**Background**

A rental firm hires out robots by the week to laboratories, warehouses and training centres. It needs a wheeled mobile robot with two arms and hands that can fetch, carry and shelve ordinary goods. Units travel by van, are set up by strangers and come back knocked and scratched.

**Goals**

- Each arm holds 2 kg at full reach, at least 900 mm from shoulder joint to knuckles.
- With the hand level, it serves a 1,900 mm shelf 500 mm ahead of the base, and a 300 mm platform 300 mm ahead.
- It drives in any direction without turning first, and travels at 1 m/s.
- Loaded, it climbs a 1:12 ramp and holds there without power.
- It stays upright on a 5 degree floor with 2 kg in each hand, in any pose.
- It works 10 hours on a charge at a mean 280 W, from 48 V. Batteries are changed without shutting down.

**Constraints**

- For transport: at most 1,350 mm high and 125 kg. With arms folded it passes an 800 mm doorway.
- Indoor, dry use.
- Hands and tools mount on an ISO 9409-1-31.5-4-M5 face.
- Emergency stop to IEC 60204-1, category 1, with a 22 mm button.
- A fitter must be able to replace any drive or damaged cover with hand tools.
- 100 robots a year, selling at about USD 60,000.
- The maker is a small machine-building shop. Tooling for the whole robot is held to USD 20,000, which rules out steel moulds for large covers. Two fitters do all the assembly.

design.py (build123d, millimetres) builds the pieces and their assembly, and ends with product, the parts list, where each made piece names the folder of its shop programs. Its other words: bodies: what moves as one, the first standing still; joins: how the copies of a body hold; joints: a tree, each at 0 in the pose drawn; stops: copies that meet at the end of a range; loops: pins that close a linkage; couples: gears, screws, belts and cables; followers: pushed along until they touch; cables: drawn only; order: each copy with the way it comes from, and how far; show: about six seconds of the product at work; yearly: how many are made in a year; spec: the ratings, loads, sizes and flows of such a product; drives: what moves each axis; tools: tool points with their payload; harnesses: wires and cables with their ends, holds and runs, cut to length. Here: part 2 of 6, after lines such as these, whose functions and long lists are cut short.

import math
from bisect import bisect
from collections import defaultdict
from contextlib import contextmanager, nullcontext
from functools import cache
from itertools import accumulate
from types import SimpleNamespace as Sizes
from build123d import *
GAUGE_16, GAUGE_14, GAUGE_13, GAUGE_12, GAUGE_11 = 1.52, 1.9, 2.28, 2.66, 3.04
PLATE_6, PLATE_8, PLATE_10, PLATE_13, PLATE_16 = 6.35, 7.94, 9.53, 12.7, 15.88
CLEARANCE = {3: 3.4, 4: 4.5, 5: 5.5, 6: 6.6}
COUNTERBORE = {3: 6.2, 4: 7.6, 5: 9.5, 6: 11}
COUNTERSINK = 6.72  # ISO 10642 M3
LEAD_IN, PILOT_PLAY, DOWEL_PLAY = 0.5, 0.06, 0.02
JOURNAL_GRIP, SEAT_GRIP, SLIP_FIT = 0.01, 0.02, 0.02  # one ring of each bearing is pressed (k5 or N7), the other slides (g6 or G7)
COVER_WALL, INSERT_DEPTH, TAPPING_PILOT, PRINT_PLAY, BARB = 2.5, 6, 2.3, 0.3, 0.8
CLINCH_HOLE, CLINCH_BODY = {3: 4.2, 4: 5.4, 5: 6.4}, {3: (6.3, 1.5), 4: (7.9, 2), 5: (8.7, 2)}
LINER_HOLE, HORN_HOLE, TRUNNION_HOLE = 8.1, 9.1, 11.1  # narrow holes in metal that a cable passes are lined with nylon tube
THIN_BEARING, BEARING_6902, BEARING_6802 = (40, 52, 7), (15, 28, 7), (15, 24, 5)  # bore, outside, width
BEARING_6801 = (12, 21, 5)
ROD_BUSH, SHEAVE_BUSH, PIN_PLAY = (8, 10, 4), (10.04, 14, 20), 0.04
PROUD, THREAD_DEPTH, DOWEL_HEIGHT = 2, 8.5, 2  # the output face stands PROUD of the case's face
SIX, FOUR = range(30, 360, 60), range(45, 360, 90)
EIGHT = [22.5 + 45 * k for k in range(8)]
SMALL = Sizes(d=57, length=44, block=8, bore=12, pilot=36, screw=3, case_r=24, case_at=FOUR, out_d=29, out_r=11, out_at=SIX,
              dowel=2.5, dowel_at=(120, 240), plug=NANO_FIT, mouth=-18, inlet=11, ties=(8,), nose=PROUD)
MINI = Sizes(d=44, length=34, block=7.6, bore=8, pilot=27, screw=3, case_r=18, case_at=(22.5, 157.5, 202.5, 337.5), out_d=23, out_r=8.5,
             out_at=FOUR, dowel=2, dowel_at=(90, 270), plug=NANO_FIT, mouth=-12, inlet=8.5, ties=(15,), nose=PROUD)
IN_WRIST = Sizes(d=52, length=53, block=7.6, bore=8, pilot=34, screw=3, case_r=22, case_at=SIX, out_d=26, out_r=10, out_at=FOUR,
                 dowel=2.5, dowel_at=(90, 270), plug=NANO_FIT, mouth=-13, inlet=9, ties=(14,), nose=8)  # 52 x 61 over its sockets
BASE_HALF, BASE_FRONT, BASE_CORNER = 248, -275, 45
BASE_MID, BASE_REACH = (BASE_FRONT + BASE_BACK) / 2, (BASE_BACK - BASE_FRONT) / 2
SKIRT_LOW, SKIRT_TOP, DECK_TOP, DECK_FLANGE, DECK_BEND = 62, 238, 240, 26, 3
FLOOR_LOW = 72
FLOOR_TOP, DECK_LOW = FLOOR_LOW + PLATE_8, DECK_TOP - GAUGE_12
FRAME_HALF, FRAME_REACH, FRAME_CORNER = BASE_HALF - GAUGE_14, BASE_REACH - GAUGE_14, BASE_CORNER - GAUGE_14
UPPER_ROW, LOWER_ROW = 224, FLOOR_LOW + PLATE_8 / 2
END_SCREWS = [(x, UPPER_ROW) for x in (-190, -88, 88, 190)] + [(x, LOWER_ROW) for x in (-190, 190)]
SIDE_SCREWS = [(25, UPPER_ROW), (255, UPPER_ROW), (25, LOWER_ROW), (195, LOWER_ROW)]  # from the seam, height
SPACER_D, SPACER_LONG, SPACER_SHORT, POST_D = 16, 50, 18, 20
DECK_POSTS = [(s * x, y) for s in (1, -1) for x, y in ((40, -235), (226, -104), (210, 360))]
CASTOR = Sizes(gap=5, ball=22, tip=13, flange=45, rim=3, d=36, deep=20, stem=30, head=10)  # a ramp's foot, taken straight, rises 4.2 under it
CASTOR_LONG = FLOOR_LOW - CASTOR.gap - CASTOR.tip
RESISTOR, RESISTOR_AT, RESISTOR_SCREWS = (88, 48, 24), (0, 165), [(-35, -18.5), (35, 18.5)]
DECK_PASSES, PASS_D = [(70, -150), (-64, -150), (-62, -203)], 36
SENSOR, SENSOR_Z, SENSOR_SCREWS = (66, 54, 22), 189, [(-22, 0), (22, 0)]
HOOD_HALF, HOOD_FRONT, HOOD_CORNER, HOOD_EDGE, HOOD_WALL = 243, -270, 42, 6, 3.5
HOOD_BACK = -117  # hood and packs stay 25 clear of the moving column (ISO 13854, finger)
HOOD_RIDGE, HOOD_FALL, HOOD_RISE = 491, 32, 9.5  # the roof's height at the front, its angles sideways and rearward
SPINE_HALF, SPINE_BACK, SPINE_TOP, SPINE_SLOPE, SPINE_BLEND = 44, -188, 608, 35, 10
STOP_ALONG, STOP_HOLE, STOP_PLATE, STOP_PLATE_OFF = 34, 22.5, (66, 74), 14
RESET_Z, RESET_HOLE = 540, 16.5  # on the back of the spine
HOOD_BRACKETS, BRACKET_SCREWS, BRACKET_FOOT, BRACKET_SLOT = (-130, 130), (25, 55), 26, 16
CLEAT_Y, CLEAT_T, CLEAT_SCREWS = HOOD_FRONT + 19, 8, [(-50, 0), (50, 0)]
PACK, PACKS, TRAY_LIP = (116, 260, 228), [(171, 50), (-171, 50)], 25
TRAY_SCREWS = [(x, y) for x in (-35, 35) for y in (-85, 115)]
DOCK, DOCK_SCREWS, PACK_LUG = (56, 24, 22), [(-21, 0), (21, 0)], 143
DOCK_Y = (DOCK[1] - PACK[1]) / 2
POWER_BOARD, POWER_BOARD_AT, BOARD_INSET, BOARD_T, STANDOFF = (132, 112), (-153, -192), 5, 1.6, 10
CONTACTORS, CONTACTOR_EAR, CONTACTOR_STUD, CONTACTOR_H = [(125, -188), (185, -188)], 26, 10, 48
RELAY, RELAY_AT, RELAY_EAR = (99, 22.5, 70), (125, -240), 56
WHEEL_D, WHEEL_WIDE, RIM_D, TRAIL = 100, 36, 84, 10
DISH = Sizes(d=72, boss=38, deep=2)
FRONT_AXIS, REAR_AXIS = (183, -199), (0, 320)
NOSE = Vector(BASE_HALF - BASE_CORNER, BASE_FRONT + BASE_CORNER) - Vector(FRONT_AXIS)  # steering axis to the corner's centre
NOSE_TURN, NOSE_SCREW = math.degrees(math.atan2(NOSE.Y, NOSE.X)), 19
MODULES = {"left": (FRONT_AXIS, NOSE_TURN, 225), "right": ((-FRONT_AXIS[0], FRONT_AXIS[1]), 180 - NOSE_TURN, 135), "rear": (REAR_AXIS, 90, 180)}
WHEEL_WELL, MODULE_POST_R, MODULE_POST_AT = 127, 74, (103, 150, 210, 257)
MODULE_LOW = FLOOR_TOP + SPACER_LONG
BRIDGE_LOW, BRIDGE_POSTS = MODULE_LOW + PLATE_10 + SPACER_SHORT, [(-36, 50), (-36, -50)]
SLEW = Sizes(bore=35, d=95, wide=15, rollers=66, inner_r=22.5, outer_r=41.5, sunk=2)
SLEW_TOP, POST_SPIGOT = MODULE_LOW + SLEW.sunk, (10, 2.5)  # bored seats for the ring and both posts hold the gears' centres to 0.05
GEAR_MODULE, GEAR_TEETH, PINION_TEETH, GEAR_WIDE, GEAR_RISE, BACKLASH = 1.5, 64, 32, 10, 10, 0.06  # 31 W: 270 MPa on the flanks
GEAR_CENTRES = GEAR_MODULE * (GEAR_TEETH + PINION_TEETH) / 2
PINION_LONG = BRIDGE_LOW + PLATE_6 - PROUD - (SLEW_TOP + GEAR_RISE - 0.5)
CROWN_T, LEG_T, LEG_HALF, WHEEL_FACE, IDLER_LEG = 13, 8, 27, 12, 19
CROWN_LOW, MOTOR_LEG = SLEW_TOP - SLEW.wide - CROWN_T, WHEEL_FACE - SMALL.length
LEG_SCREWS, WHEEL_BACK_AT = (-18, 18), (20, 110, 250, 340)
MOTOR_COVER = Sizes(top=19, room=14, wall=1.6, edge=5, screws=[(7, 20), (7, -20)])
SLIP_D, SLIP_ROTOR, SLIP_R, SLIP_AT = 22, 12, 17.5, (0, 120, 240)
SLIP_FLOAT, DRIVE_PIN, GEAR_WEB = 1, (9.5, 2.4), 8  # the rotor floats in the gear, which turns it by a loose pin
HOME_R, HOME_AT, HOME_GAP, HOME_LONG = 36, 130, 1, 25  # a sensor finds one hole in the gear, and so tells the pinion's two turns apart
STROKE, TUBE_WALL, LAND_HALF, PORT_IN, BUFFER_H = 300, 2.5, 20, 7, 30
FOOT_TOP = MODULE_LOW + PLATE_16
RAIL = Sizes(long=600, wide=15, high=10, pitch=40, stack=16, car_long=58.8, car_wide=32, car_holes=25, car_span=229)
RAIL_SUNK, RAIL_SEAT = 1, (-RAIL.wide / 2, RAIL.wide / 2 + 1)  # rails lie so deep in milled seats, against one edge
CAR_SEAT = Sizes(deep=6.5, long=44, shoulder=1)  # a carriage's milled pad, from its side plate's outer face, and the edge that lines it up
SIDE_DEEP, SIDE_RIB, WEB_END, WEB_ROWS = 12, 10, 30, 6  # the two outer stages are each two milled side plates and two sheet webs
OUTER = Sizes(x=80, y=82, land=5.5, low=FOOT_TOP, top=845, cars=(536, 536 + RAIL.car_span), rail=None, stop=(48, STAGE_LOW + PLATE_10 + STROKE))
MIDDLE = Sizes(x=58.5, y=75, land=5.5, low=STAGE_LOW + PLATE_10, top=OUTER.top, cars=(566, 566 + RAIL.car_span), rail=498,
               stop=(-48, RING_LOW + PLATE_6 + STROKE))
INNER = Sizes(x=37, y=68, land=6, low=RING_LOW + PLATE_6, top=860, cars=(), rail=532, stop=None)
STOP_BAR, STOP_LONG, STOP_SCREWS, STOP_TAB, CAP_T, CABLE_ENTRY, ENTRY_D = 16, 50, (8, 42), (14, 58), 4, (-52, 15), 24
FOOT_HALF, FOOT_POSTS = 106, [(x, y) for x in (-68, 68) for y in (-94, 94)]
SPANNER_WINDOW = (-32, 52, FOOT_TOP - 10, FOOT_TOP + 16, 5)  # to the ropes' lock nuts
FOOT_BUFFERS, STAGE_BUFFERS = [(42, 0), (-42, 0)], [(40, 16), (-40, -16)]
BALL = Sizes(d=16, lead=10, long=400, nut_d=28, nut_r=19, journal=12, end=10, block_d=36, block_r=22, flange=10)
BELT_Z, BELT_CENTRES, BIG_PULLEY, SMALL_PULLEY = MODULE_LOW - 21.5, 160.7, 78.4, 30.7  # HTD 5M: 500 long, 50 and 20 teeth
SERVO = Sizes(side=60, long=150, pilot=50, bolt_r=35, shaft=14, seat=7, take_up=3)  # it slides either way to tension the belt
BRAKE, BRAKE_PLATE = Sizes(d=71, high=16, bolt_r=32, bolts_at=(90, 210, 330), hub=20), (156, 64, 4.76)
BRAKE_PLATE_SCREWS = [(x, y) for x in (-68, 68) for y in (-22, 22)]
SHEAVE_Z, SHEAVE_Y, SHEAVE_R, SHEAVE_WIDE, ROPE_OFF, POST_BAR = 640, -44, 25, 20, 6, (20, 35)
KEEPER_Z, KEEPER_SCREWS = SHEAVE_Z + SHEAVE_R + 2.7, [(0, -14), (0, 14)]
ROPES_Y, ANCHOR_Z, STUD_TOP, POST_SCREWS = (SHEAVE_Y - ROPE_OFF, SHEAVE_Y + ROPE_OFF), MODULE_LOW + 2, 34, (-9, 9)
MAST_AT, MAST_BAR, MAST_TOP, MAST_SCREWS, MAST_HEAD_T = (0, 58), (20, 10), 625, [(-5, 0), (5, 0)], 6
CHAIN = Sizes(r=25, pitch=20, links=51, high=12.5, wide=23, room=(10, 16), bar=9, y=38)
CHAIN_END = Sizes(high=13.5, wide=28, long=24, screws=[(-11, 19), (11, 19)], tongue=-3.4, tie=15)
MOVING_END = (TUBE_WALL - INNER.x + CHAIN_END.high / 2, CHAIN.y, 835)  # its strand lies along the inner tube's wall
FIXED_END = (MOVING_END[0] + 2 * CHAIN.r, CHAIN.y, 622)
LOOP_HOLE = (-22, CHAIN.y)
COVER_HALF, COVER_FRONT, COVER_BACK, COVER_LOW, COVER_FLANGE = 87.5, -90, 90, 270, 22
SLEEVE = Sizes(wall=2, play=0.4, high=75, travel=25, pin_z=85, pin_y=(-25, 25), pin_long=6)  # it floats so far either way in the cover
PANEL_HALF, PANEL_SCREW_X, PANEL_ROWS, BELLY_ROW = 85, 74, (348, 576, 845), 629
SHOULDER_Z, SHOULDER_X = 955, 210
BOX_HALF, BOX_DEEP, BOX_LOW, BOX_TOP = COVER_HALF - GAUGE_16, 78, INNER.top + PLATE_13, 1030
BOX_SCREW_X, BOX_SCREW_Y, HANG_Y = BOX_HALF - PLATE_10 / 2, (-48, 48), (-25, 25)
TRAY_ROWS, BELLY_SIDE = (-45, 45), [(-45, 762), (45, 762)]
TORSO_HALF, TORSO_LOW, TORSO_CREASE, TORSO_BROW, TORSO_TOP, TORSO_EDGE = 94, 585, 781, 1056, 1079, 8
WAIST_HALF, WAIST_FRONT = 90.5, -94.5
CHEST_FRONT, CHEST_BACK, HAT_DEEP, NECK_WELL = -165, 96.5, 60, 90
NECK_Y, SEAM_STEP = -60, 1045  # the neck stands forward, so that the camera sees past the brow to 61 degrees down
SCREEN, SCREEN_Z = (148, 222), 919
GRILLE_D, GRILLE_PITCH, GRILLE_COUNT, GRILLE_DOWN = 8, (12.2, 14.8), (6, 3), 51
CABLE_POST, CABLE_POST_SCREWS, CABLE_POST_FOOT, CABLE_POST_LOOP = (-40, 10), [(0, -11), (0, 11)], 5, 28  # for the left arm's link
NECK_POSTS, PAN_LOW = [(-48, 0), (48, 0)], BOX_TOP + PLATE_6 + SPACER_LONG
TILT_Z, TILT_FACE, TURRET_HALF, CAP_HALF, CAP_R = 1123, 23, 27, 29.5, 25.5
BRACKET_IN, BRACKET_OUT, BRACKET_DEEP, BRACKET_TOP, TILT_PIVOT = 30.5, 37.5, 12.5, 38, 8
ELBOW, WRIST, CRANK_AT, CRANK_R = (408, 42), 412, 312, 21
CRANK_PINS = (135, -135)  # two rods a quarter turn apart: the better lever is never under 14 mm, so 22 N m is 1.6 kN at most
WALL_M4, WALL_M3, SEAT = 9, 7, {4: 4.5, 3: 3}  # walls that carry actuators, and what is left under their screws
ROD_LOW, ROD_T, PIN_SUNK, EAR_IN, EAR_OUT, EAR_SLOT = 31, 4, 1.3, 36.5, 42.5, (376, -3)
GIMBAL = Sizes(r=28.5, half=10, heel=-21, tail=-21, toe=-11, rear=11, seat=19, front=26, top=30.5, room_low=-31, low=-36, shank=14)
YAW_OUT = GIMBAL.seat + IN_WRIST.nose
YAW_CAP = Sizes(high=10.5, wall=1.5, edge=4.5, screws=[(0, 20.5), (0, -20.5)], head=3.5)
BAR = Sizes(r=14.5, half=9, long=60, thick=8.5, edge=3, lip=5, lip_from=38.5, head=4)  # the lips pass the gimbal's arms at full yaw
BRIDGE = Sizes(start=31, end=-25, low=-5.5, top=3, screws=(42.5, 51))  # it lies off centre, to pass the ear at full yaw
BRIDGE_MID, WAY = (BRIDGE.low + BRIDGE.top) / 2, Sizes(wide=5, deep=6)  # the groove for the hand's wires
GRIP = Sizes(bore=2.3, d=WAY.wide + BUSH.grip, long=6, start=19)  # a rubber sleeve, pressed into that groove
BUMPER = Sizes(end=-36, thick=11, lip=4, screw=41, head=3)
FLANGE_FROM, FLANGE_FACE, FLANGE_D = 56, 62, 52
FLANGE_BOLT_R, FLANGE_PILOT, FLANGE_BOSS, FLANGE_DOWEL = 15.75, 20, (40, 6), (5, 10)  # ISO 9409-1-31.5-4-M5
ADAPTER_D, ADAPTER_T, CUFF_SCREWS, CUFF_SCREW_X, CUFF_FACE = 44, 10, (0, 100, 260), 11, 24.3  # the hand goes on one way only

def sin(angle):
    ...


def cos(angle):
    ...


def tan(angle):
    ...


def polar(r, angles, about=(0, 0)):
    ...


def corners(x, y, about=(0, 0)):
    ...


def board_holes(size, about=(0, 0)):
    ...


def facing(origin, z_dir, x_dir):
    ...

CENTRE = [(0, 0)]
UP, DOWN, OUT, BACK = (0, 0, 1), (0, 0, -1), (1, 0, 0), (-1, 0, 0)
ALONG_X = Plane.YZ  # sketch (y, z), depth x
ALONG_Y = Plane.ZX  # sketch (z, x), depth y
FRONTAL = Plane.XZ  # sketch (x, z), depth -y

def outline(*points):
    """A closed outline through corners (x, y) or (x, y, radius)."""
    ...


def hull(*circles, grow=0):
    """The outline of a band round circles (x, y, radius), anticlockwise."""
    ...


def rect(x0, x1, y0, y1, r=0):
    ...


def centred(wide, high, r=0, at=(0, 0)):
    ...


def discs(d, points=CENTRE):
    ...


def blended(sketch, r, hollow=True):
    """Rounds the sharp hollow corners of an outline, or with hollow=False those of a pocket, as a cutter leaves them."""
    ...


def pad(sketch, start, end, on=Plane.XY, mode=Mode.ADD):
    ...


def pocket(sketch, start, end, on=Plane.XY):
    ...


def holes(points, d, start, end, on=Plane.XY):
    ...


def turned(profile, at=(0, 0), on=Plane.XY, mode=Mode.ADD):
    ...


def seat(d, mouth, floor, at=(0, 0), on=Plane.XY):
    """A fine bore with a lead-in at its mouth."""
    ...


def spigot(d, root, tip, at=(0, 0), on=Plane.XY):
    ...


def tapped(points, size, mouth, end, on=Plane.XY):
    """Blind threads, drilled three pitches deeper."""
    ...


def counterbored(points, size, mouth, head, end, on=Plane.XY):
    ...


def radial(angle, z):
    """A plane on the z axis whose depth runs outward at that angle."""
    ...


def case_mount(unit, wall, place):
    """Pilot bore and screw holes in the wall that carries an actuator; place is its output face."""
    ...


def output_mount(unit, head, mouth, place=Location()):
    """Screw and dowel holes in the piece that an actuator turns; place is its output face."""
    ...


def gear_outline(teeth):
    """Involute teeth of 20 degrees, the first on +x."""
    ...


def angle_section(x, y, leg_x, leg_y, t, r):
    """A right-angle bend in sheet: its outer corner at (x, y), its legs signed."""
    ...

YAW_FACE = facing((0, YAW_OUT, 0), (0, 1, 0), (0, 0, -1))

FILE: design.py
def make_wrist_gimbal():
    """A ring round the yaw actuator's nose, with an arm to each of the forearm's ears."""
    pins, ring, bore = polar(CRANK_R, CRANK_PINS), (0, 0, GIMBAL.r), IN_WRIST.d + 0.6
    crown = hull((GIMBAL.top - 1, GIMBAL.heel + 1, 1), (GIMBAL.top - 1, GIMBAL.half - 1, 1), ring)
    with BuildPart() as frame:
        pad(blended(crown + rect(GIMBAL.low, 0, -GIMBAL.half, GIMBAL.half, 1), 3.5), GIMBAL.rear, GIMBAL.front, ALONG_Y)
        pad(rect(18, GIMBAL.top, GIMBAL.heel, GIMBAL.half, 1), GIMBAL.tail, GIMBAL.rear, ALONG_Y)
        pad(rect(GIMBAL.low, GIMBAL.room_low, -GIMBAL.half, GIMBAL.half, 1), GIMBAL.toe, GIMBAL.rear, ALONG_Y)
        holes(CENTRE, bore, GIMBAL.tail, GIMBAL.seat, ALONG_Y)
        case_mount(IN_WRIST, GIMBAL.front - GIMBAL.seat, YAW_FACE)
        holes(CENTRE, GIMBAL.shank, GIMBAL.low, GIMBAL.room_low)
        pad(discs(BEARING_6902[0] + 2.5), GIMBAL.top - 1, EAR_IN - 0.1)  # the trunnion beside the rods, with end float
        spigot(BEARING_6902[0] - SLIP_FIT, GIMBAL.top, EAR_IN + BEARING_6902[2])
        holes(pins, 5, 17, GIMBAL.top)
        holes(pins, ROD_BUSH[0], GIMBAL.top - PIN_SUNK, GIMBAL.top)
    return frame.part


def make_yaw_cap():
    """Covers the plugs on the yaw actuator's back."""
    room = YAW_CAP.high - YAW_CAP.wall
    with BuildPart() as cap:
        pad(discs(IN_WRIST.d), 0, YAW_CAP.high)
        fillet(cap.edges().group_by(Axis.Z)[-1], YAW_CAP.edge)
        offset(amount=-YAW_CAP.wall, openings=cap.faces().sort_by(Axis.Z)[0])
        pad(discs(9, YAW_CAP.screws), 0, room + 0.2)
        counterbored(YAW_CAP.screws, 3, YAW_CAP.high, YAW_CAP.head, 0)
        pocket(rect(-IN_WRIST.inlet - 5, 5 - IN_WRIST.inlet, -3, room - 2, 2), 18, IN_WRIST.d, ALONG_X)  # the wires come in
    return cap.part


def trunnion_profile():
    """Its lined bore passes the wrist link's plug, which is 8.8 over its corners."""
    shank, journal_d, collar_d = GIMBAL.shank + 0.03, BEARING_6802[0] - SLIP_FIT, BEARING_6802[0] + 2.5  # pressed into the gimbal
    collar, deep = EAR_IN + GIMBAL.low, GIMBAL.room_low - GIMBAL.low
    tip = collar + BEARING_6802[2]
    return [(shank, -deep, LEAD_IN), (shank, 0), (collar_d, 0), (collar_d, collar), (journal_d, collar), (journal_d, tip, LEAD_IN),
            (TRUNNION_HOLE, tip, 0.5), (TRUNNION_HOLE, -deep, 0.3)]


def make_cable_trunnion():
    with BuildPart() as pin:
        turned(trunnion_profile())
    return pin.part


BAR_SCREWS = [(x, -BRIDGE_MID) for x in BRIDGE.screws]


def bar_outline():
    return hull((0, 0, BAR.r), (BAR.long - 5, 5 - BAR.half, 5), (BAR.long - 5, BAR.half - 5, 5))


def make_wrist_drive_bar():
    """Carries the hand on the yaw actuator's output; its two lips take the tool flange's bridge between them."""
    with BuildPart() as bar:
        pad(bar_outline(), 0, BAR.thick)
        fillet(bar.edges().group_by(Axis.Z)[-1], BAR.edge)
        pad(bar_outline() & rect(BAR.lip_from, FLANGE_FROM - 1.5, -BAR.r, BAR.r), -BAR.lip, 0)
        pocket(rect(0, BAR.long, -BRIDGE.top - PILOT_PLAY, PILOT_PLAY - BRIDGE.low), -BAR.lip, 0)
        output_mount(IN_WRIST, BAR.head, BAR.thick)
        way = hull((0, 0, WAY.wide / 2), (BRIDGE.start + WAY.deep - WAY.wide / 2, -BRIDGE_MID, WAY.wide / 2))
        pocket(discs(IN_WRIST.bore) + way, 0, WAY.deep)
        counterbored(BAR_SCREWS, 4, BAR.thick, BAR.head, 0)
    return bar.part


def make_wrist_bumper():
    """The dark block on the bridge's free end; z runs outward from its screw."""
    with BuildPart() as block:
        pad(rect(BRIDGE.start - BUMPER.screw, FLANGE_FROM - BUMPER.lip - PRINT_PLAY - BUMPER.screw, -BUMPER.thick / 2, BUMPER.thick / 2, 2),
            0, BRIDGE.end - BUMPER.end)
        fillet(block.edges().group_by(Axis.Z)[-1], 1.5)
        counterbored(CENTRE, 3, BRIDGE.end - BUMPER.end, BUMPER.head, 0)
    return block.part


GRIP_AT = facing((BRIDGE.start + WAY.deep - GRIP.d / 2, GRIP.start, BRIDGE_MID), (0, -1, 0), OUT)
TOOL_FACE, TOOL_DOWEL = FLANGE_FACE + FLANGE_BOSS[1], [(-FLANGE_BOLT_R, 0)]
ADAPTER_PROFILE = [(13, -4, LEAD_IN), (FLANGE_PILOT - SLIP_FIT, -4, LEAD_IN), (FLANGE_PILOT - SLIP_FIT, 0), (ADAPTER_D - PILOT_PLAY, 0, LEAD_IN),
                   (ADAPTER_D - PILOT_PLAY, ADAPTER_T, LEAD_IN), (13, ADAPTER_T, LEAD_IN)]


def make_tool_flange():
    with BuildPart() as flange:
        pad(rect(BRIDGE.end, YAW_OUT, BRIDGE.low, BRIDGE.top), BRIDGE.start, FLANGE_FROM)
        pad(rect(BUMPER.end, 0, BRIDGE.low, BRIDGE.top, 2), FLANGE_FROM - BUMPER.lip, FLANGE_FROM)
        spigot(FLANGE_D, FLANGE_FROM, FLANGE_FACE - 0.2)
        spigot(FLANGE_BOSS[0] - SLIP_FIT, FLANGE_FROM, TOOL_FACE)
        seat(FLANGE_PILOT, TOOL_FACE, FLANGE_FACE - 0.2)
        pocket(hull(*[(x, BRIDGE_MID, WAY.wide / 2) for x in (-3, YAW_OUT + 1)]), BRIDGE.start, BRIDGE.start + WAY.deep)
        holes([(0, BRIDGE_MID)], WAY.wide - 0.2, BRIDGE.start, FLANGE_FACE)
        holes(polar(FLANGE_BOLT_R, FOUR), 5, FLANGE_FROM, TOOL_FACE)
        holes(TOOL_DOWEL, FLANGE_DOWEL[0] + DOWEL_PLAY, TOOL_FACE - 6.5, TOOL_FACE)
        tapped([(BRIDGE_MID, z) for z in BRIDGE.screws], 4, YAW_OUT, YAW_OUT - 9.5, ALONG_X)
        tapped([(BRIDGE_MID, BUMPER.screw)], 3, BRIDGE.end, BRIDGE.end + 6.5, ALONG_X)
    return flange.part


def make_hand_adapter():
    with BuildPart() as adapter:
        turned(ADAPTER_PROFILE)
        counterbored(polar(FLANGE_BOLT_R, FOUR), 5, ADAPTER_T, 4.5, 0)
        holes(TOOL_DOWEL, FLANGE_DOWEL[0] - SEAT_GRIP, 0, ADAPTER_T)
        for angle in CUFF_SCREWS:
            tapped(CENTRE, 3, ADAPTER_D / 2, ADAPTER_D / 2 - 7, radial(angle, CUFF_SCREW_X - FLANGE_BOSS[1]))
    return adapter.part


# ---- Base pieces ----
MODULE_POSTS = polar(MODULE_POST_R, MODULE_POST_AT)
STOP_FACE = Pos(0, HOOD_FRONT, SPINE_TOP) * Rot(SPINE_SLOPE, 0, 0) * Pos(0, STOP_ALONG)
DECK_POST_PROFILE = [(0, 0), (POST_D, 0, 0.5), (POST_D, DECK_LOW - FLOOR_TOP, 0.5), (0, DECK_LOW - FLOOR_TOP)]


def around(points, origins):
    return [(x + u, y + v) for x, y in origins for u, v in points]


PACK_SCREWS = around([(0, PACK_LUG)], PACKS)
SWITCH_SCREWS = around([(0, CONTACTOR_EAR), (0, -CONTACTOR_EAR)], CONTACTORS) + around([(RELAY_EAR, 0), (-RELAY_EAR, 0)], [RELAY_AT])
HOOD_SCREWS = [(x, HOOD_BACK + BRACKET_SLOT) for x in HOOD_BRACKETS]
DECK_NUTS = SWITCH_SCREWS + HOOD_SCREWS + around(CLEAT_SCREWS, [(0, CLEAT_Y)])


def rim_screws(row):
    """The skirt's screws of one row, each as a plane whose origin lies on the frame's edge and whose depth runs outward."""
    ends = [Plane((x, BASE_MID + way * FRAME_REACH, z), z_dir=(0, way, 0)) for way in (-1, 1) for x, z in END_SCREWS if z == row]
    return ends + [Plane((side * FRAME_HALF, BASE_MID + way * y, z), z_dir=(side, 0, 0)) for way in (-1, 1) for side in (-1, 1)
                   for y, z in SIDE_SCREWS if z == row]


def corner_screws():
    turn = NOSE_TURN + NOSE_SCREW
    (x, y), = polar(FRAME_CORNER, [turn], (BASE_HALF - BASE_CORNER, BASE_FRONT + BASE_CORNER))
    return [Plane((side * x, y, MODULE_LOW + PLATE_10 / 2), z_dir=(side * cos(turn), sin(turn), 0)) for side in (1, -1)]


def make_floor_plate():
    with BuildPart() as plate:
        pad(centred(2 * FRAME_HALF, 2 * FRAME_REACH, FRAME_CORNER, (0, BASE_MID)), FLOOR_LOW, FLOOR_TOP)
        holes([axis for axis, _, _ in MODULES.values()], WHEEL_WELL, FLOOR_LOW, FLOOR_TOP)
        for side, pack in zip((1, -1), PACKS):
            pocket(rect(side * 205, side * BASE_HALF, BASE_FRONT, FRONT_AXIS[1] + 36), FLOOR_LOW, FLOOR_TOP)
            pocket(centred(100, 170, 20, (pack[0], pack[1] + 15)), FLOOR_LOW, FLOOR_TOP)
            pocket(rect(side * 100, side * 222, 192, 340, 20), FLOOR_LOW, FLOOR_TOP)
        pocket(centred(116, 150, 20) + centred(160, 84, 25, (0, -BELT_CENTRES)), FLOOR_LOW, FLOOR_TOP)  # to reach the lift's belt and nuts
        posts = [p for axis, turn, _ in MODULES.values() for p in polar(MODULE_POST_R, [turn + a for a in MODULE_POST_AT], axis)]
        holes(FOOT_POSTS, 6, FLOOR_LOW, FLOOR_TOP)
        holes(posts + DECK_POSTS, CLEARANCE[6], FLOOR_LOW, FLOOR_TOP)
        holes(BRAKE_PLATE_SCREWS, 5, FLOOR_LOW, FLOOR_TOP)
        holes(around(TRAY_SCREWS + around(DOCK_SCREWS, [(0, DOCK_Y)]), PACKS) + around(RESISTOR_SCREWS, [RESISTOR_AT]), 4, FLOOR_LOW, FLOOR_TOP)
        for on in rim_screws(LOWER_ROW):
            if on.z_dir.Y < 0:
                holes(CENTRE, 4, 0, -13, on)  # runs out into a wheel well
            else:
                tapped(CENTRE, 4, 0, -8, on)
    return plate.part


def make_deck():
    bend = DECK_BEND + GAUGE_12
    flat_x, flat_y = FRAME_HALF - FRAME_CORNER, FRAME_REACH - FRAME_CORNER
    with BuildPart() as deck:
        pad(centred(2 * FRAME_HALF - 1, 2 * FRAME_REACH - 1, FRAME_CORNER, (0, BASE_MID)), DECK_LOW, DECK_TOP)
        for way in (1, -1):  # four flanges, with a relief at each end
            x, y = way * FRAME_HALF, BASE_MID + way * FRAME_REACH
            pocket(rect(x - way * (bend + 3), x, BASE_MID - flat_y - 1, BASE_MID + flat_y + 1), DECK_LOW, DECK_TOP)
            pocket(rect(-flat_x - 1, flat_x + 1, y - way * (bend + 3), y), DECK_LOW, DECK_TOP)
            pad(angle_section(x, DECK_TOP, -way * 12, -DECK_FLANGE, GAUGE_12, DECK_BEND), 2 - BASE_MID - flat_y, flat_y - BASE_MID - 2, FRONTAL)
            pad(angle_section(y, DECK_TOP, -way * 12, -DECK_FLANGE, GAUGE_12, DECK_BEND), 2 - flat_x, flat_x - 2, ALONG_X)
        openings = [centred(PACK[0] + 2, PACK[1] + 2, 6, at) for at in PACKS] + [centred(SERVO.side + 6, SERVO.side + 8, 5, (0, -BELT_CENTRES))]
        pocket(centred(2 * OUTER.x + 8, 2 * OUTER.y + 3, 6) + openings + discs(PASS_D, DECK_PASSES), DECK_LOW, DECK_TOP)
        holes(DECK_POSTS, CLEARANCE[6], DECK_LOW, DECK_TOP)
        for size, points in ((3, board_holes(POWER_BOARD, POWER_BOARD_AT)), (4, DECK_NUTS), (5, PACK_SCREWS)):
            holes(points, CLINCH_HOLE[size], DECK_LOW, DECK_TOP)
        for on in rim_screws(UPPER_ROW):
            holes(CENTRE, CLINCH_HOLE[4], 0, -GAUGE_12, on)
    return deck.part


def make_deck_post():
    long = DECK_LOW - FLOOR_TOP
    with BuildPart() as post:
        turned(DECK_POST_PROFILE)
        tapped(CENTRE, 6, 0, 16)
        tapped(CENTRE, 6, long, long - 16)
    return post.part


def make_castor_post():
    """Hangs under a rear deck post and shares its screw, which is reached once the castor is prised out; z points down."""
    with BuildPart() as post:
        turned([(0, 0), (CASTOR.stem, 0, 0.5), (CASTOR.stem, 24), (CASTOR.flange, 30), (CASTOR.flange, CASTOR_LONG, 0.5), (0, CASTOR_LONG)])
        seat(CASTOR.d - SEAT_GRIP, CASTOR_LONG, CASTOR_LONG - CASTOR.deep - 1)
        counterbored(CENTRE, 6, CASTOR_LONG, CASTOR.head, 0)
    return post.part


def spacer_profile(long):
    return [(CLEARANCE[6], 0), (SPACER_D, 0, 0.5), (SPACER_D, long, 0.5), (CLEARANCE[6], long)]


def make_long_spacer():
    with BuildPart() as spacer:
        turned(spacer_profile(SPACER_LONG))
    return spacer.part


def bridge_post_profile():
    d, long = POST_SPIGOT[0] - SLIP_FIT, POST_SPIGOT[1] - 0.3
    return [(CLEARANCE[5], -long), (d, -long, LEAD_IN), (d, 0), (SPACER_D, 0, 0.5), (SPACER_D, SPACER_SHORT, 0.5), (d, SPACER_SHORT),
            (d, SPACER_SHORT + long, LEAD_IN), (CLEARANCE[5], SPACER_SHORT + long)]


def make_short_spacer():
    with BuildPart() as spacer:
        turned(bridge_post_profile())
    return spacer.part


def skirt(way):
    band = centred(2 * BASE_HALF, 2 * BASE_REACH, BASE_CORNER, (0, BASE_MID)) - centred(2 * FRAME_HALF, 2 * FRAME_REACH, FRAME_CORNER, (0, BASE_MID))
    with BuildPart() as half:
        pad(band & rect(-300, 300, BASE_MID + way * 0.4, BASE_MID + way * 400), SKIRT_LOW, SKIRT_TOP)
        for on in rim_screws(UPPER_ROW) + rim_screws(LOWER_ROW):
            if way * (on.origin.Y - BASE_MID) > 0:
                holes(CENTRE, CLEARANCE[4], 0, GAUGE_14, on)
    return half.part


def make_front_skirt():
    with BuildPart() as half:
        add(skirt(-1))
        holes(around(SENSOR_SCREWS, [(0, SENSOR_Z)]), CLEARANCE[3], 0, -BASE_FRONT, FRONTAL)
        holes([(0, SENSOR_Z)], 24, 0, -BASE_FRONT, FRONTAL)
        for on in corner_screws():
            holes(CENTRE, CLEARANCE[4], -1, GAUGE_14 + 1, on)
    return half.part


def make_rear_skirt():
    return skirt(1)


@cache
def hood_skin():
    """The closed outside of hood and spine."""
    edge = HOOD_EDGE
    with BuildPart() as roofed:
        pad(outline((edge - HOOD_HALF, HOOD_FRONT + edge, HOOD_CORNER - edge), (HOOD_HALF - edge, HOOD_FRONT + edge, HOOD_CORNER - edge),
                    (HOOD_HALF - edge, HOOD_BACK - edge, 14), (edge - HOOD_HALF, HOOD_BACK - edge, 14)), DECK_TOP + edge, SPINE_TOP)
        for side in (1, -1):
            roof = Plane((0, HOOD_FRONT, HOOD_RIDGE), z_dir=(side * tan(HOOD_FALL), -tan(HOOD_RISE), 1))
            split(bisect_by=roof.offset(-edge), keep=Keep.BOTTOM)
        pad(rect(edge - SPINE_HALF, SPINE_HALF - edge, HOOD_FRONT + edge, SPINE_BACK - edge), DECK_TOP + edge, SPINE_TOP + 80)
        fillet(roofed.edges(Select.NEW).filter_by(lambda root: root.center().Y > HOOD_FRONT + 2 * edge and root.center().Z > DECK_TOP + 2 * edge),
               SPINE_BLEND + edge)
        pocket(centred(200, 200), -edge, 100, Plane(STOP_FACE))
        offset(amount=edge)
    return roofed.part


HOOD_MOUTH = (12 - HOOD_HALF, HOOD_HALF - 12, HOOD_FRONT + 12, HOOD_BACK - 7, HOOD_CORNER - 12)


def make_hood():
    room = offset(hood_skin(), -HOOD_WALL)
    with BuildPart() as hood:
        add(hood_skin())
        add(room, mode=Mode.SUBTRACT)
        pocket(rect(*HOOD_MOUTH), DECK_TOP, DECK_TOP + 10)
        holes(CENTRE, STOP_HOLE, -10, 0, Plane(STOP_FACE))
        holes([(RESET_Z, 0)], RESET_HOLE, SPINE_BACK - 10, SPINE_BACK, ALONG_Y)  # IEC 60947-5-1, 16 mm
        holes([(DECK_TOP + z, x) for x in HOOD_BRACKETS for z in BRACKET_SCREWS], 6.1, HOOD_BACK - 10, HOOD_BACK, ALONG_Y)
    return hood.part


def make_hood_bracket():
    with BuildPart() as bracket:
        pad(angle_section(0, 0, BRACKET_FOOT, BRACKET_SCREWS[1] + 10, GAUGE_12, DECK_BEND), -20, 20, ALONG_X)
        pocket(hull(*[(x, BRACKET_SLOT, CLEARANCE[4] / 2) for x in (-2.5, 2.5)]), 0, GAUGE_12)  # takes up the hood's shrinkage
        holes([(z, 0) for z in BRACKET_SCREWS], CLEARANCE[4], 0, GAUGE_12, ALONG_Y)
    return bracket.part


def make_hood_cleat():
    """The hood's front lip slides under its rebate."""
    with BuildPart() as cleat:
        pad(rect(-65, 65, -11, 5, 2), 0, CLEAT_T)
        pocket(rect(-70, 70, -12, -5), 0, HOOD_WALL + 1)
        holes(CLEAT_SCREWS, CLEARANCE[4], 0, CLEAT_T)
    return cleat.part


def make_stop_plate():
    with BuildPart() as plate:
        pad(centred(*STOP_PLATE, 4, (0, STOP_PLATE_OFF)), 0, GAUGE_16)
        holes(CENTRE, STOP_HOLE, 0, GAUGE_16)  # IEC 60947-5-1, 22 mm
    return plate.part


def make_pack_tray():
    half = PACK[0] / 2 + 0.5 + GAUGE_14
    with BuildPart() as tray:
        for way in (1, -1):
            pad(angle_section(way * half, 0, -way * half, TRAY_LIP, GAUGE_14, 2), -PACK[1] / 2, PACK[1] / 2, FRONTAL)
        holes(TRAY_SCREWS + around(DOCK_SCREWS, [(0, DOCK_Y)]), CLEARANCE[4], 0, GAUGE_14)
    return tray.part


# ---- Wheel module pieces ----
GEAR_PROFILE = [(SLIP_ROTOR + SLIP_FLOAT, -3, 1), (SLEW.bore - PILOT_PLAY, -3, LEAD_IN), (SLEW.bore - PILOT_PLAY, 0), (56, 0), (56, GEAR_RISE),
                (GEAR_MODULE * (GEAR_TEETH + 2), GEAR_RISE), (GEAR_MODULE * (GEAR_TEETH + 2), GEAR_RISE + GEAR_WIDE),
                (30, GEAR_RISE + GEAR_WIDE), (30, GEAR_WEB), (SLIP_ROTOR + SLIP_FLOAT, GEAR_WEB, LEAD_IN)]
PINION_PROFILE = [(0, 0), (24, 0, LEAD_IN), (24, PINION_LONG - GEAR_WIDE - 1), (GEAR_MODULE * (PINION_TEETH + 2), PINION_LONG - GEAR_WIDE - 1),
                  (GEAR_MODULE * (PINION_TEETH + 2), PINION_LONG), (0, PINION_LONG)]

WHEEL_HUB_PROFILE = [(0, WHEEL_FACE), (RIM_D - 12, WHEEL_FACE), (RIM_D - 12, -WHEEL_WIDE / 2, 1), (RIM_D, -WHEEL_WIDE / 2, 0.5),
                     (RIM_D, WHEEL_WIDE / 2, 0.5), (14.5, WHEEL_WIDE / 2), (14.5, IDLER_LEG), (BEARING_6801[0] + JOURNAL_GRIP, IDLER_LEG),
                     (BEARING_6801[0] + JOURNAL_GRIP, IDLER_LEG + BEARING_6801[2], LEAD_IN), (0, IDLER_LEG + BEARING_6801[2])]
LEG_TOP = CROWN_LOW + CROWN_T - 2 - WHEEL_D / 2  # above the axle
LEG_ROW = LEG_TOP - 5.5
LEG_PASS = (LEG_ROW, TRAIL)


def make_module_plate():
    with BuildPart() as plate:
        pad(hull((NOSE.length, 0, FRAME_CORNER), *[(*p, 9) for p in MODULE_POSTS]), 0, PLATE_10)
        holes(CENTRE, SLEW.rollers + 2, 0, PLATE_10)
        seat(SLEW.d + SLIP_FIT, 0, SLEW.sunk)
        holes(polar(SLEW.outer_r, EIGHT), 4, 0, PLATE_10)
        holes(MODULE_POSTS, 6, 0, PLATE_10)
        holes(BRIDGE_POSTS, 5, 0, PLATE_10)
        for post in BRIDGE_POSTS:
            seat(POST_SPIGOT[0], PLATE_10, PLATE_10 - POST_SPIGOT[1], post)
        for angle in (NOSE_SCREW, -NOSE_SCREW):
            tapped(CENTRE, 4, FRAME_CORNER, FRAME_CORNER - 8, Plane(Pos(NOSE.length, 0) * radial(angle, PLATE_10 / 2).location))
    return plate.part


def make_steering_bridge():
    pinion = (-GEAR_CENTRES, 0)
    with BuildPart() as bridge:
        pad(hull((0, 0, 24), (*BRIDGE_POSTS[0], 9), (*pinion, 24), (*BRIDGE_POSTS[1], 9)), 0, PLATE_6)
        seat(MINI.pilot, PLATE_6, 0, pinion)
        holes(polar(MINI.case_r, MINI.case_at, pinion), CLEARANCE[3], 0, PLATE_6)
        holes(CENTRE, SLIP_D + 1, 0, PLATE_6)
        holes(polar(SLIP_R, SLIP_AT), 3, 0, PLATE_6)
        holes(polar(HOME_R, [HOME_AT]), 5, 0, PLATE_6)
        holes(BRIDGE_POSTS, CLEARANCE[5], 0, PLATE_6)
        for post in BRIDGE_POSTS:
            seat(POST_SPIGOT[0], 0, POST_SPIGOT[1], post)
    return bridge.part


def make_steering_gear():
    with BuildPart() as gear:
        turned(GEAR_PROFILE)
        pad(gear_outline(GEAR_TEETH), -5, 30, mode=Mode.INTERSECT)
        counterbored(polar(SLEW.inner_r, range(0, 360, 90)), 4, GEAR_RISE + GEAR_WIDE, 12, 0)
        holes([(DRIVE_PIN[0], 0)], DRIVE_PIN[1] + SLIP_FLOAT, 2, GEAR_WEB)
        holes(polar(HOME_R, [45]), COUNTERBORE[4], GEAR_RISE, GEAR_RISE + GEAR_WIDE)
    return gear.part


def make_steering_pinion():
    with BuildPart() as pinion:
        turned(PINION_PROFILE)
        pad(gear_outline(PINION_TEETH), -5, 30, mode=Mode.INTERSECT)
        output_mount(MINI, 15, PINION_LONG)
    return pinion.part


def make_fork_crown():
    with BuildPart() as crown:
        pad(rect(TRAIL - LEG_HALF - 12, TRAIL + LEG_HALF, MOTOR_LEG, IDLER_LEG + LEG_T + 1, 3), 0, CROWN_T - 2)
        pad(discs(54), 0, CROWN_T)
        spigot(SLEW.bore - PILOT_PLAY, CROWN_T, CROWN_T + 3)
        pocket(discs(20) + rect(-3.5, 3.5, MOTOR_LEG - 1, 0), 2.5, CROWN_T + 3)  # cable way
        counterbored(polar(SLEW.inner_r, FOUR), 4, 0, 5, CROWN_T)
        for mouth, way in ((MOTOR_LEG, 1), (IDLER_LEG + LEG_T + 1, -1)):
            tapped([(5.5, TRAIL + x) for x in LEG_SCREWS], 4, mouth, mouth + way * 9.5, ALONG_Y)
    return crown.part


def make_motor_leg():
    """Carries the wheel's actuator by its back; x is up, z points outward."""
    with BuildPart() as leg:
        pad(hull((0, 0, LEG_HALF + 1), (LEG_TOP - 5, 4 - LEG_HALF, 5), (LEG_TOP - 5, LEG_HALF - 4, 5)), 0, LEG_T)
        pocket(rect(-30, SMALL.mouth + 1, -30, 30), 0, LEG_T)
        pocket(rect(-30, 16, -SMALL.inlet - 6, 10, 4), 0, LEG_T)  # room for the plug
        holes([LEG_PASS], LINER_HOLE, 0, LEG_T)
        holes(polar(SMALL.case_r, WHEEL_BACK_AT), CLEARANCE[3], 0, LEG_T)
        holes([(LEG_ROW, y) for y in LEG_SCREWS], CLEARANCE[4], 0, LEG_T)
        holes(MOTOR_COVER.screws, 3, 0, LEG_T)
    return leg.part


def make_motor_cover():
    """Shuts in the back of a wheel's actuator with its plug, as far up as the skirt; x is up, z points outward."""
    r, wall = SMALL.d / 2 + 1, MOTOR_COVER.wall
    with BuildPart() as cover:
        pad(hull((0, 0, r + wall), (2 * MOTOR_COVER.top, 0, r + wall)), -2, MOTOR_COVER.room + wall)
        fillet(cover.edges().group_by(Axis.Z)[-1], MOTOR_COVER.edge)
        offset(amount=-wall, openings=cover.faces().sort_by(Axis.Z)[0])
        split(bisect_by=ALONG_X.offset(MOTOR_COVER.top), keep=Keep.BOTTOM)
        pad(discs(10, MOTOR_COVER.screws), LEG_T, MOTOR_COVER.room)
        counterbored(MOTOR_COVER.screws, 3, MOTOR_COVER.room + wall, LEG_T + SEAT[3], LEG_T)
    return cover.part


def make_idler_leg():
    """Carries the wheel's outer bearing; x is up, z points outward."""
    shelf = CROWN_LOW - WHEEL_D / 2
    with BuildPart() as leg:
        pad(hull((0, 0, 17), (LEG_TOP - 5, 5 - LEG_HALF, 5), (LEG_TOP - 5, LEG_HALF - 5, 5)), 0, LEG_T + 5)
        pocket(rect(shelf, LEG_TOP, -40, 40), 0, LEG_T + 1)  # the crown rests on this step
        pocket(rect(-20, shelf - 12, -40, 40), LEG_T, LEG_T + 5)
        holes(CENTRE, BEARING_6801[1] - 3, 0, LEG_T)
        seat(BEARING_6801[1] + SLIP_FIT, 0, BEARING_6801[2] + 0.3)
        holes([(LEG_ROW, y) for y in LEG_SCREWS], CLEARANCE[4], 0, LEG_T + 5)
    return leg.part


def make_wheel_hub():
    with BuildPart() as hub:
        turned(WHEEL_HUB_PROFILE)
        pocket(discs(DISH.d) - discs(DISH.boss), WHEEL_WIDE / 2 - DISH.deep, WHEEL_WIDE / 2)
        output_mount(SMALL, 2.8, WHEEL_WIDE / 2 - WHEEL_FACE, Pos(0, 0, WHEEL_FACE))
    return hub.part


def make_tread():
    with BuildPart() as tread:
        pad(discs(WHEEL_D) - discs(RIM_D), 1 - WHEEL_WIDE / 2, WHEEL_WIDE / 2 - 1)
        fillet(tread.edges().filter_by(GeomType.CIRCLE).group_by(SortBy.RADIUS)[-1], 5)
    return tread.part


# ---- Lift pieces ----
SHEAVE_BORE = SHEAVE_BUSH[1] - 0.08
SHEAVE_PROFILE = [(SHEAVE_BORE, -SHEAVE_WIDE / 2, LEAD_IN), (2 * SHEAVE_R + 4, -SHEAVE_WIDE / 2, 0.5), (2 * SHEAVE_R + 4, SHEAVE_WIDE / 2, 0.5),
                  (SHEAVE_BORE, SHEAVE_WIDE / 2, LEAD_IN)]
ROPE_GROOVE, SHEAVE_AXLE_HOLE, GUARD_WALL, GUARD_LONG = 3, 9.98, 0.9, 380
SERVO_SCREWS = polar(SERVO.bolt_r, FOUR, (0, -BELT_CENTRES))
RAIL_HOLES = [RAIL.pitch * k for k in range(-7, 8)]


def ports(tube):
    return corners(tube.x - PORT_IN, tube.y - PORT_IN)


def carriage_screws(tube):
    return [p for z in tube.cars for p in corners(RAIL.car_holes / 2, RAIL.car_holes / 2, (0, z))]


def web_screws(tube):
    pitch = (tube.top - tube.low - 2 * WEB_END) // (WEB_ROWS - 1)
    return [(way * (tube.x - SIDE_DEEP / 2), tube.top - WEB_END - k * pitch) for way in (1, -1) for k in range(WEB_ROWS)]


def chain_screws(end):
    return around(CHAIN_END.screws, [end[1:]])


def rail_seat(tube, way):
    pocket(rect(way * tube.x, way * (tube.x - RAIL_SUNK), *RAIL_SEAT), tube.low, tube.top)
    holes([(0, tube.rail + z) for z in RAIL_HOLES], 3, way * tube.x, way * (tube.x - SIDE_DEEP), ALONG_X)


def stage_side(tube):
    """A ribbed plate. The pads of its two carriages are milled in one cut, with the face of its own rail as the datum."""
    y, inside, face = tube.y - GAUGE_13, tube.x - SIDE_DEEP, tube.x - CAR_SEAT.deep
    with BuildPart() as side:
        pad(rect(inside, tube.x, -y, y), tube.low, tube.top)
        pocket(rect(inside, tube.x - TUBE_WALL, SIDE_RIB - y, y - SIDE_RIB), tube.low, tube.top)
        pad(rect(tube.x - tube.land, tube.x, -LAND_HALF, LAND_HALF), tube.low, tube.top)
        for z in tube.cars:
            pad(rect(face, tube.x, -LAND_HALF, LAND_HALF) + rect(face - CAR_SEAT.shoulder, face, -LAND_HALF, -RAIL.car_wide / 2),
                z - CAR_SEAT.long / 2, z + CAR_SEAT.long / 2)
        holes(carriage_screws(tube), CLEARANCE[3], face, tube.x, ALONG_X)
        holes([(tube.stop[0], tube.stop[1] + z) for z in STOP_SCREWS], CLEARANCE[5], inside, tube.x, ALONG_X)
        holes(web_screws(tube)[:WEB_ROWS], 3, -y, SIDE_RIB - y, FRONTAL)
        holes(web_screws(tube)[:WEB_ROWS], 3, y, y - SIDE_RIB, FRONTAL)
        for mouth, way in ((tube.low, 1), (tube.top, -1)):
            tapped([p for p in ports(tube) if p[0] > 0], 6, mouth, mouth + way * 17)
        if tube.rail:
            rail_seat(tube, 1)
    return side.part


def stage_web(tube):
    """Joins a stage's two side plates; its outer face is z = 0."""
    with BuildPart() as web:
        pad(rect(-tube.x, tube.x, tube.low + 0.5, tube.top - 0.5, 1), -GAUGE_13, 0)
        with Locations(*web_screws(tube)):
            CounterSinkHole(CLEARANCE[3] / 2, COUNTERSINK / 2, counter_sink_angle=90)
    return web.part


def make_outer_side():
    return stage_side(OUTER)


def make_middle_side():
    return stage_side(MIDDLE)


def make_outer_web():
    with BuildPart() as web:
        add(stage_web(OUTER))
        holes([(CABLE_ENTRY[0], FOOT_TOP + CABLE_ENTRY[1])], ENTRY_D, -GAUGE_13, 0)
        pocket(rect(*SPANNER_WINDOW), -GAUGE_13, 0)
    return web.part


def make_middle_web():
    return stage_web(MIDDLE)


def inner_section():
    """An extruded section with a land for a rail on each side and a screw port in each corner."""
    x, y, land, boss = INNER.x - TUBE_WALL, INNER.y - TUBE_WALL, INNER.x - INNER.land, 2 * PORT_IN - TUBE_WALL - 1.5
    quarter = [(land, LAND_HALF, 1), (x, LAND_HALF + 3, 1), (x, y - boss, 1), (x - boss, y - boss, 5), (x - boss, y, 1)]
    half = quarter + [(-u, v, r) for u, v, r in quarter[::-1]]
    room = outline(*half, *[(-u, -v, r) for u, v, r in half])
    slits = [hull((u, v, 1.2), (u - math.copysign(6, u), v - math.copysign(6, v), 1.2)) for u, v in ports(INNER)]
    return centred(2 * INNER.x, 2 * INNER.y, 6) - room - discs(5, ports(INNER)) - slits


def make_inner_tube():
    with BuildPart() as stage:
        pad(inner_section(), INNER.low, INNER.top)
        holes(ports(INNER), 6, INNER.low, INNER.low + 18)
        holes(ports(INNER), 6, INNER.top - 18, INNER.top)
        for way in (1, -1):
            rail_seat(INNER, way)
        holes(chain_screws(MOVING_END), CLEARANCE[3], -INNER.x, TUBE_WALL - INNER.x, ALONG_X)
    return stage.part


def make_stop_block():
    """Ends a stage's travel upward."""
    with BuildPart() as block:
        pad(centred(STOP_BAR, STOP_BAR), 0, STOP_LONG)
        holes([(0, z) for z in STOP_SCREWS], 5, -STOP_BAR, STOP_BAR, ALONG_X)
    return block.part


def make_screw_guard():
    """Sits on the ball nut, and keeps the screw's grease off the ropes and the energy chain."""
    with BuildPart() as guard:
        pad(discs(BALL.nut_d + 2 * GUARD_WALL + 0.2) - discs(BALL.nut_d + 0.2), 0, GUARD_LONG)
    return guard.part


def tube_cap(tube, inside):
    with BuildPart() as cap:
        pad(centred(2 * tube.x, 2 * tube.y, 2), 0, CAP_T)
        pocket(centred(2 * inside.x + 2, 2 * inside.y + 2, 1) + centred(2 * (inside.x + RAIL.high + 1), 34, 2), 0, CAP_T)
        if inside.stop:  # lets the heads of its stop blocks' screws pass
            pocket(centred(2 * inside.x + 8, 2 * STOP_TAB[1], 2), 0, CAP_T)
        holes(ports(tube), CLEARANCE[6], 0, CAP_T)
    return cap.part


def make_outer_cap():
    return tube_cap(OUTER, MIDDLE)


def make_middle_cap():
    return tube_cap(MIDDLE, INNER)


def make_lift_foot():
    motor, x, y, nose = (0, -BELT_CENTRES), OUTER.x + 2, FOOT_HALF, SERVO.side / 2 + 8
    with BuildPart() as foot:
        pad(outline((x, -y, 10), (x, y, 10), (-x, y, 10), (-x, -y, 10), (-nose, -y, 12), (-nose, motor[1] - nose, 10), (nose, motor[1] - nose, 10),
                    (nose, -y, 12)), 0, PLATE_16)
        pocket(centred(SERVO.side + 4, SERVO.side + 2 * SERVO.take_up + 3, 7, motor), SERVO.seat, PLATE_16)
        for (u, v), d in [(motor, SERVO.pilot + 0.6), *((at, CLEARANCE[5]) for at in SERVO_SCREWS)]:
            pocket(hull((u, v - SERVO.take_up, d / 2), (u, v + SERVO.take_up, d / 2)), 0, SERVO.seat)
        seat(BALL.block_d, PLATE_16, 0)
        holes([(-SHEAVE_R, at) for at in ROPES_Y], CLEARANCE[5], 0, PLATE_16)
        holes(polar(BALL.block_r, FOUR), 4, 0, PLATE_16)
        holes(FOOT_BUFFERS, 6, 0, PLATE_16)
        holes(FOOT_POSTS + ports(OUTER), CLEARANCE[6], 0, PLATE_16)
        holes(around(MAST_SCREWS, [MAST_AT]), CLEARANCE[4], 0, PLATE_16)
    return foot.part


def stop_tabs(tube):
    return centred(2 * (tube.x + STOP_TAB[0]), 2 * STOP_TAB[1], 4)


def chain_window():
    """The stages are let down over the mast and the energy chain."""
    x = CHAIN_END.high / 2 + 1.5
    return (rect(MOVING_END[0] - x, FIXED_END[0] + x + 2, CHAIN.y - CHAIN_END.wide / 2 - 1.5, CHAIN.y + CHAIN_END.wide / 2 + 1.5, 3)
            + rect(-22, 19, CHAIN.y, MAST_AT[1] + MAST_BAR[1] / 2 + 3, 3))


def make_stage_floor():
    with BuildPart() as floor:
        pad(centred(2 * MIDDLE.x, 2 * MIDDLE.y, 3) + stop_tabs(MIDDLE), 0, PLATE_10)
        holes(CENTRE, BALL.nut_d + 0.6, 0, PLATE_10)
        pocket(chain_window(), 0, PLATE_10)
        pocket(hull(*[(-SHEAVE_R, at, 5.5) for at in ROPES_Y]), 0, PLATE_10)
        holes(polar(BALL.nut_r, FOUR), 5, 0, PLATE_10)
        holes(STAGE_BUFFERS, 6, 0, PLATE_10)
        holes(ports(MIDDLE) + [(0, SHEAVE_Y + at) for at in POST_SCREWS], CLEARANCE[6], 0, PLATE_10)
    return floor.part


def make_stage_ring():
    with BuildPart() as ring:
        pad(centred(2 * INNER.x + 2, 2 * INNER.y + 4, 6) + stop_tabs(INNER), 0, PLATE_6)
        room = outline((30, -28, 3), (30, CHAIN.y), (-30, CHAIN.y), (-30, -50, 3), (-17, -63, 3), (14, -63, 3), (14, -28, 3))
        pocket(room + chain_window(), 0, PLATE_6)
        holes([(SHEAVE_R, at) for at in ROPES_Y], 5, 0, PLATE_6)
        holes(ports(INNER), CLEARANCE[6], 0, PLATE_6)
    return ring.part


def make_sheave_post():
    axle, top = SHEAVE_Z - MIDDLE.low, KEEPER_Z - MIDDLE.low
    with BuildPart() as post:
        pad(centred(*POST_BAR), 0, top)
        pocket(rect(-SHEAVE_WIDE / 2 - 0.5, SHEAVE_WIDE / 2 + 0.5, axle - SHEAVE_R - 9, axle + 50, 5), -20, 20, ALONG_X)
        holes([(axle, 0)], SHEAVE_AXLE_HOLE, -20, 20, ALONG_Y)  # the axle is pressed in
        tapped(KEEPER_SCREWS, 3, top, top - 9)
        tapped([(0, at) for at in POST_SCREWS], 6, 0, 14)
    return post.part


def make_rope_keeper():
    """Closes the post's fork once the ropes are laid in, and keeps them in their grooves."""
    with BuildPart() as keeper:
        pad(centred(POST_BAR[0], POST_BAR[1] + 3, 3), 0, GAUGE_11)
        holes(KEEPER_SCREWS, CLEARANCE[3], 0, GAUGE_11)
    return keeper.part


def make_brake_plate():
    """Comes off downward with the brake, which frees the belt; it is tightened once the brake has found its centre."""
    with BuildPart() as plate:
        pad(centred(*BRAKE_PLATE[:2], 8) + centred(30, 30, 8, (0, 26)), 0, BRAKE_PLATE[2])
        holes(BRAKE_PLATE_SCREWS, CLEARANCE[6], 0, BRAKE_PLATE[2])
        holes(polar(BRAKE.bolt_r, BRAKE.bolts_at), CLEARANCE[4], 0, BRAKE_PLATE[2])
    return plate.part


def make_sheave():
    with BuildPart() as sheave:
        turned(SHEAVE_PROFILE)
        for z in (-ROPE_OFF, ROPE_OFF):
            revolve(Plane.XZ * hull((SHEAVE_R, z, ROPE_GROOVE / 2), (SHEAVE_R + 6, z, ROPE_GROOVE / 2)), Axis.Z, mode=Mode.SUBTRACT)
    return sheave.part


def make_cable_mast():
    long = MAST_TOP - FOOT_TOP
    with BuildPart() as mast:
        pad(centred(*MAST_BAR), 0, long)
        tapped(MAST_SCREWS, 4, 0, 15.5)
        tapped(MAST_SCREWS, 4, long, long - 11.5)
    return mast.part


def make_mast_head():
    """An angle on the mast's top, from which the energy chain's fixed end hangs."""
    face, y = FIXED_END[0] - CHAIN_END.high / 2, [MAST_AT[1] + way * MAST_BAR[1] / 2 for way in (-1, 1)]
    with BuildPart() as head:
        pad(rect(MAST_AT[0] - MAST_BAR[0] / 2, face, *y, 1), MAST_TOP, MAST_TOP + MAST_HEAD_T)
        pad(rect(face - MAST_HEAD_T, face, CHAIN.y - CHAIN_END.wide / 2 - 1, y[1], 1), MAST_TOP, FIXED_END[2] + CHAIN_END.long)
        holes(around(MAST_SCREWS, [MAST_AT]), CLEARANCE[4], MAST_TOP, MAST_TOP + MAST_HEAD_T)
        holes(chain_screws(FIXED_END), CLEARANCE[3], face - MAST_HEAD_T, face, ALONG_X)
    return head.part


CHANNEL_MID, CHANNEL_HALF, HANG_Z = (COVER_FRONT + COVER_BACK) / 2, (COVER_BACK - COVER_FRONT) / 2, INNER.top + PLATE_13 / 2
SLEEVE_PINS = [(y, DECK_TOP + SLEEVE.pin_z) for y in SLEEVE.pin_y]


def make_cover_channel():
    """One side of the column's cover, its outer face on x = 0."""
    with BuildPart() as channel:
        for way in (1, -1):
            pad(angle_section(0, way * CHANNEL_HALF, -COVER_FLANGE, -way * CHANNEL_HALF, GAUGE_16, 2), COVER_LOW, BOX_LOW)
        holes([(PANEL_SCREW_X - COVER_HALF, z) for z in (*PANEL_ROWS, BELLY_ROW)], CLINCH_HOLE[3], -CHANNEL_HALF, CHANNEL_HALF, FRONTAL)
        holes([(y, HANG_Z) for y in HANG_Y], CLEARANCE[4], -GAUGE_16, 0, ALONG_X)
        holes(BELLY_SIDE + SLEEVE_PINS, CLINCH_HOLE[3], -GAUGE_16, 0, ALONG_X)
    return channel.part


def make_cover_panel():
    with BuildPart() as panel:
        pad(rect(-PANEL_HALF, PANEL_HALF, COVER_LOW, INNER.top - 4, 2), 0, GAUGE_16)
        holes([(way * PANEL_SCREW_X, z) for way in (1, -1) for z in (*PANEL_ROWS, BELLY_ROW)], CLEARANCE[3], 0, GAUGE_16)
    return panel.part


def make_guard_sleeve():
    """Hangs out of the column's cover on four pins, and at full lift still laps the outer stage by 34, with gaps of 4 (ISO 13857).
    With the lift down it stands on the deck by its own weight, and the cover's hard edge ends a finger's room higher."""
    x, y = BOX_HALF - SLEEVE.play, CHANNEL_HALF - GAUGE_16 - SLEEVE.play
    reach, top = SLEEVE.travel - PRINT_PLAY, SLEEVE.pin_z + SLEEVE.travel + 8
    with BuildPart() as guard:
        pad(centred(2 * x, 2 * y, 8), 0, SLEEVE.high)
        pad(rect(SLEEVE.pin_y[0] - 10, SLEEVE.pin_y[1] + 10, 0, top, 6), -x, x, ALONG_X)
        pocket(centred(2 * (x - SLEEVE.wall), 2 * (y - SLEEVE.wall), 8 - SLEEVE.wall), 0, top)
        for at in SLEEVE.pin_y:
            pocket(hull(*[(at, SLEEVE.pin_z + way * reach, CLINCH_HOLE[3] / 2 + PRINT_PLAY) for way in (1, -1)]), -x, x, ALONG_X)
    return guard.part


# ---- Torso and neck pieces ----
BELLY_LEAN = math.degrees(math.atan2(WAIST_FRONT - CHEST_FRONT, TORSO_CREASE - TORSO_LOW))
GRILLE_FACE = Pos(0, CHEST_FRONT, TORSO_CREASE) * Rot(90 + BELLY_LEAN, 0, 0) * Pos(0, -GRILLE_DOWN)
SCREEN_FACE = Pos(0, CHEST_FRONT, SCREEN_Z) * Rot(90, 0, 0)
FAN_FACE = Pos(0, CHEST_BACK, SHOULDER_Z) * Rot(-90, 0, 0)
HAT_SEAM = FRONTAL.offset(-NECK_Y)
BOX_SCREWS = [(way * BOX_SCREW_X, y) for way in (1, -1) for y in BOX_SCREW_Y]
CABLE_POSTS = {side: (side * CABLE_POST[0], side * CABLE_POST[1]) for side in (1, -1)}
TILT_RISE = TILT_Z - PAN_LOW - PROUD
TURRET_FOOT = (PLATE_6 - PROUD + 2, TILT_RISE - MINI.d / 2 - 0.5)
TILT_MOUNT = facing((TILT_FACE, 0, TILT_RISE), (1, 0, 0), (0, 0, -1))
CAP_SCREWS = [(sum(TURRET_FOOT) / 2, x) for x in (-15, 15)]
HORN_PROFILE = [(HORN_HOLE, 0), (24, 0, LEAD_IN), (24, BRACKET_IN - TILT_FACE, LEAD_IN), (HORN_HOLE, BRACKET_IN - TILT_FACE, LEAD_IN)]


def make_shoulder_floor():
    with BuildPart() as floor:
        pad(centred(2 * BOX_HALF, 2 * BOX_DEEP, 3), 0, PLATE_13)
        holes(ports(INNER), CLEARANCE[6], 0, PLATE_13)
        holes(BOX_SCREWS, CLEARANCE[5], 0, PLATE_13)
        holes([LOOP_HOLE], 26, 0, PLATE_13)
        holes(around(CABLE_POST_SCREWS, CABLE_POSTS.values()), 4, 0, PLATE_13)
        for way in (1, -1):
            tapped([(CHANNEL_MID + y, PLATE_13 / 2) for y in HANG_Y], 4, way * BOX_HALF, way * (BOX_HALF - 9), ALONG_X)
    return floor.part


def make_cable_post():
    """Anchors an arm's wires on the shoulder's axis, at the far side of the box, so that they have a long way to twist in."""
    axis = SHOULDER_Z - BOX_LOW
    with BuildPart() as post:
        pad(hull(*[(*at, 5) for at in CABLE_POST_SCREWS]), 0, CABLE_POST_FOOT)
        pad(rect(-5, 5, 0, axis - 2.5, 2), -5, 5, FRONTAL)
        for z in (axis - 6, axis - CABLE_POST_LOOP + 3, axis - CABLE_POST_LOOP - 3):  # for the ties
            pocket(centred(4, 2, at=(0, z)), -5, 5, FRONTAL)
        holes(CABLE_POST_SCREWS, CLEARANCE[4], 0, CABLE_POST_FOOT)
    return post.part
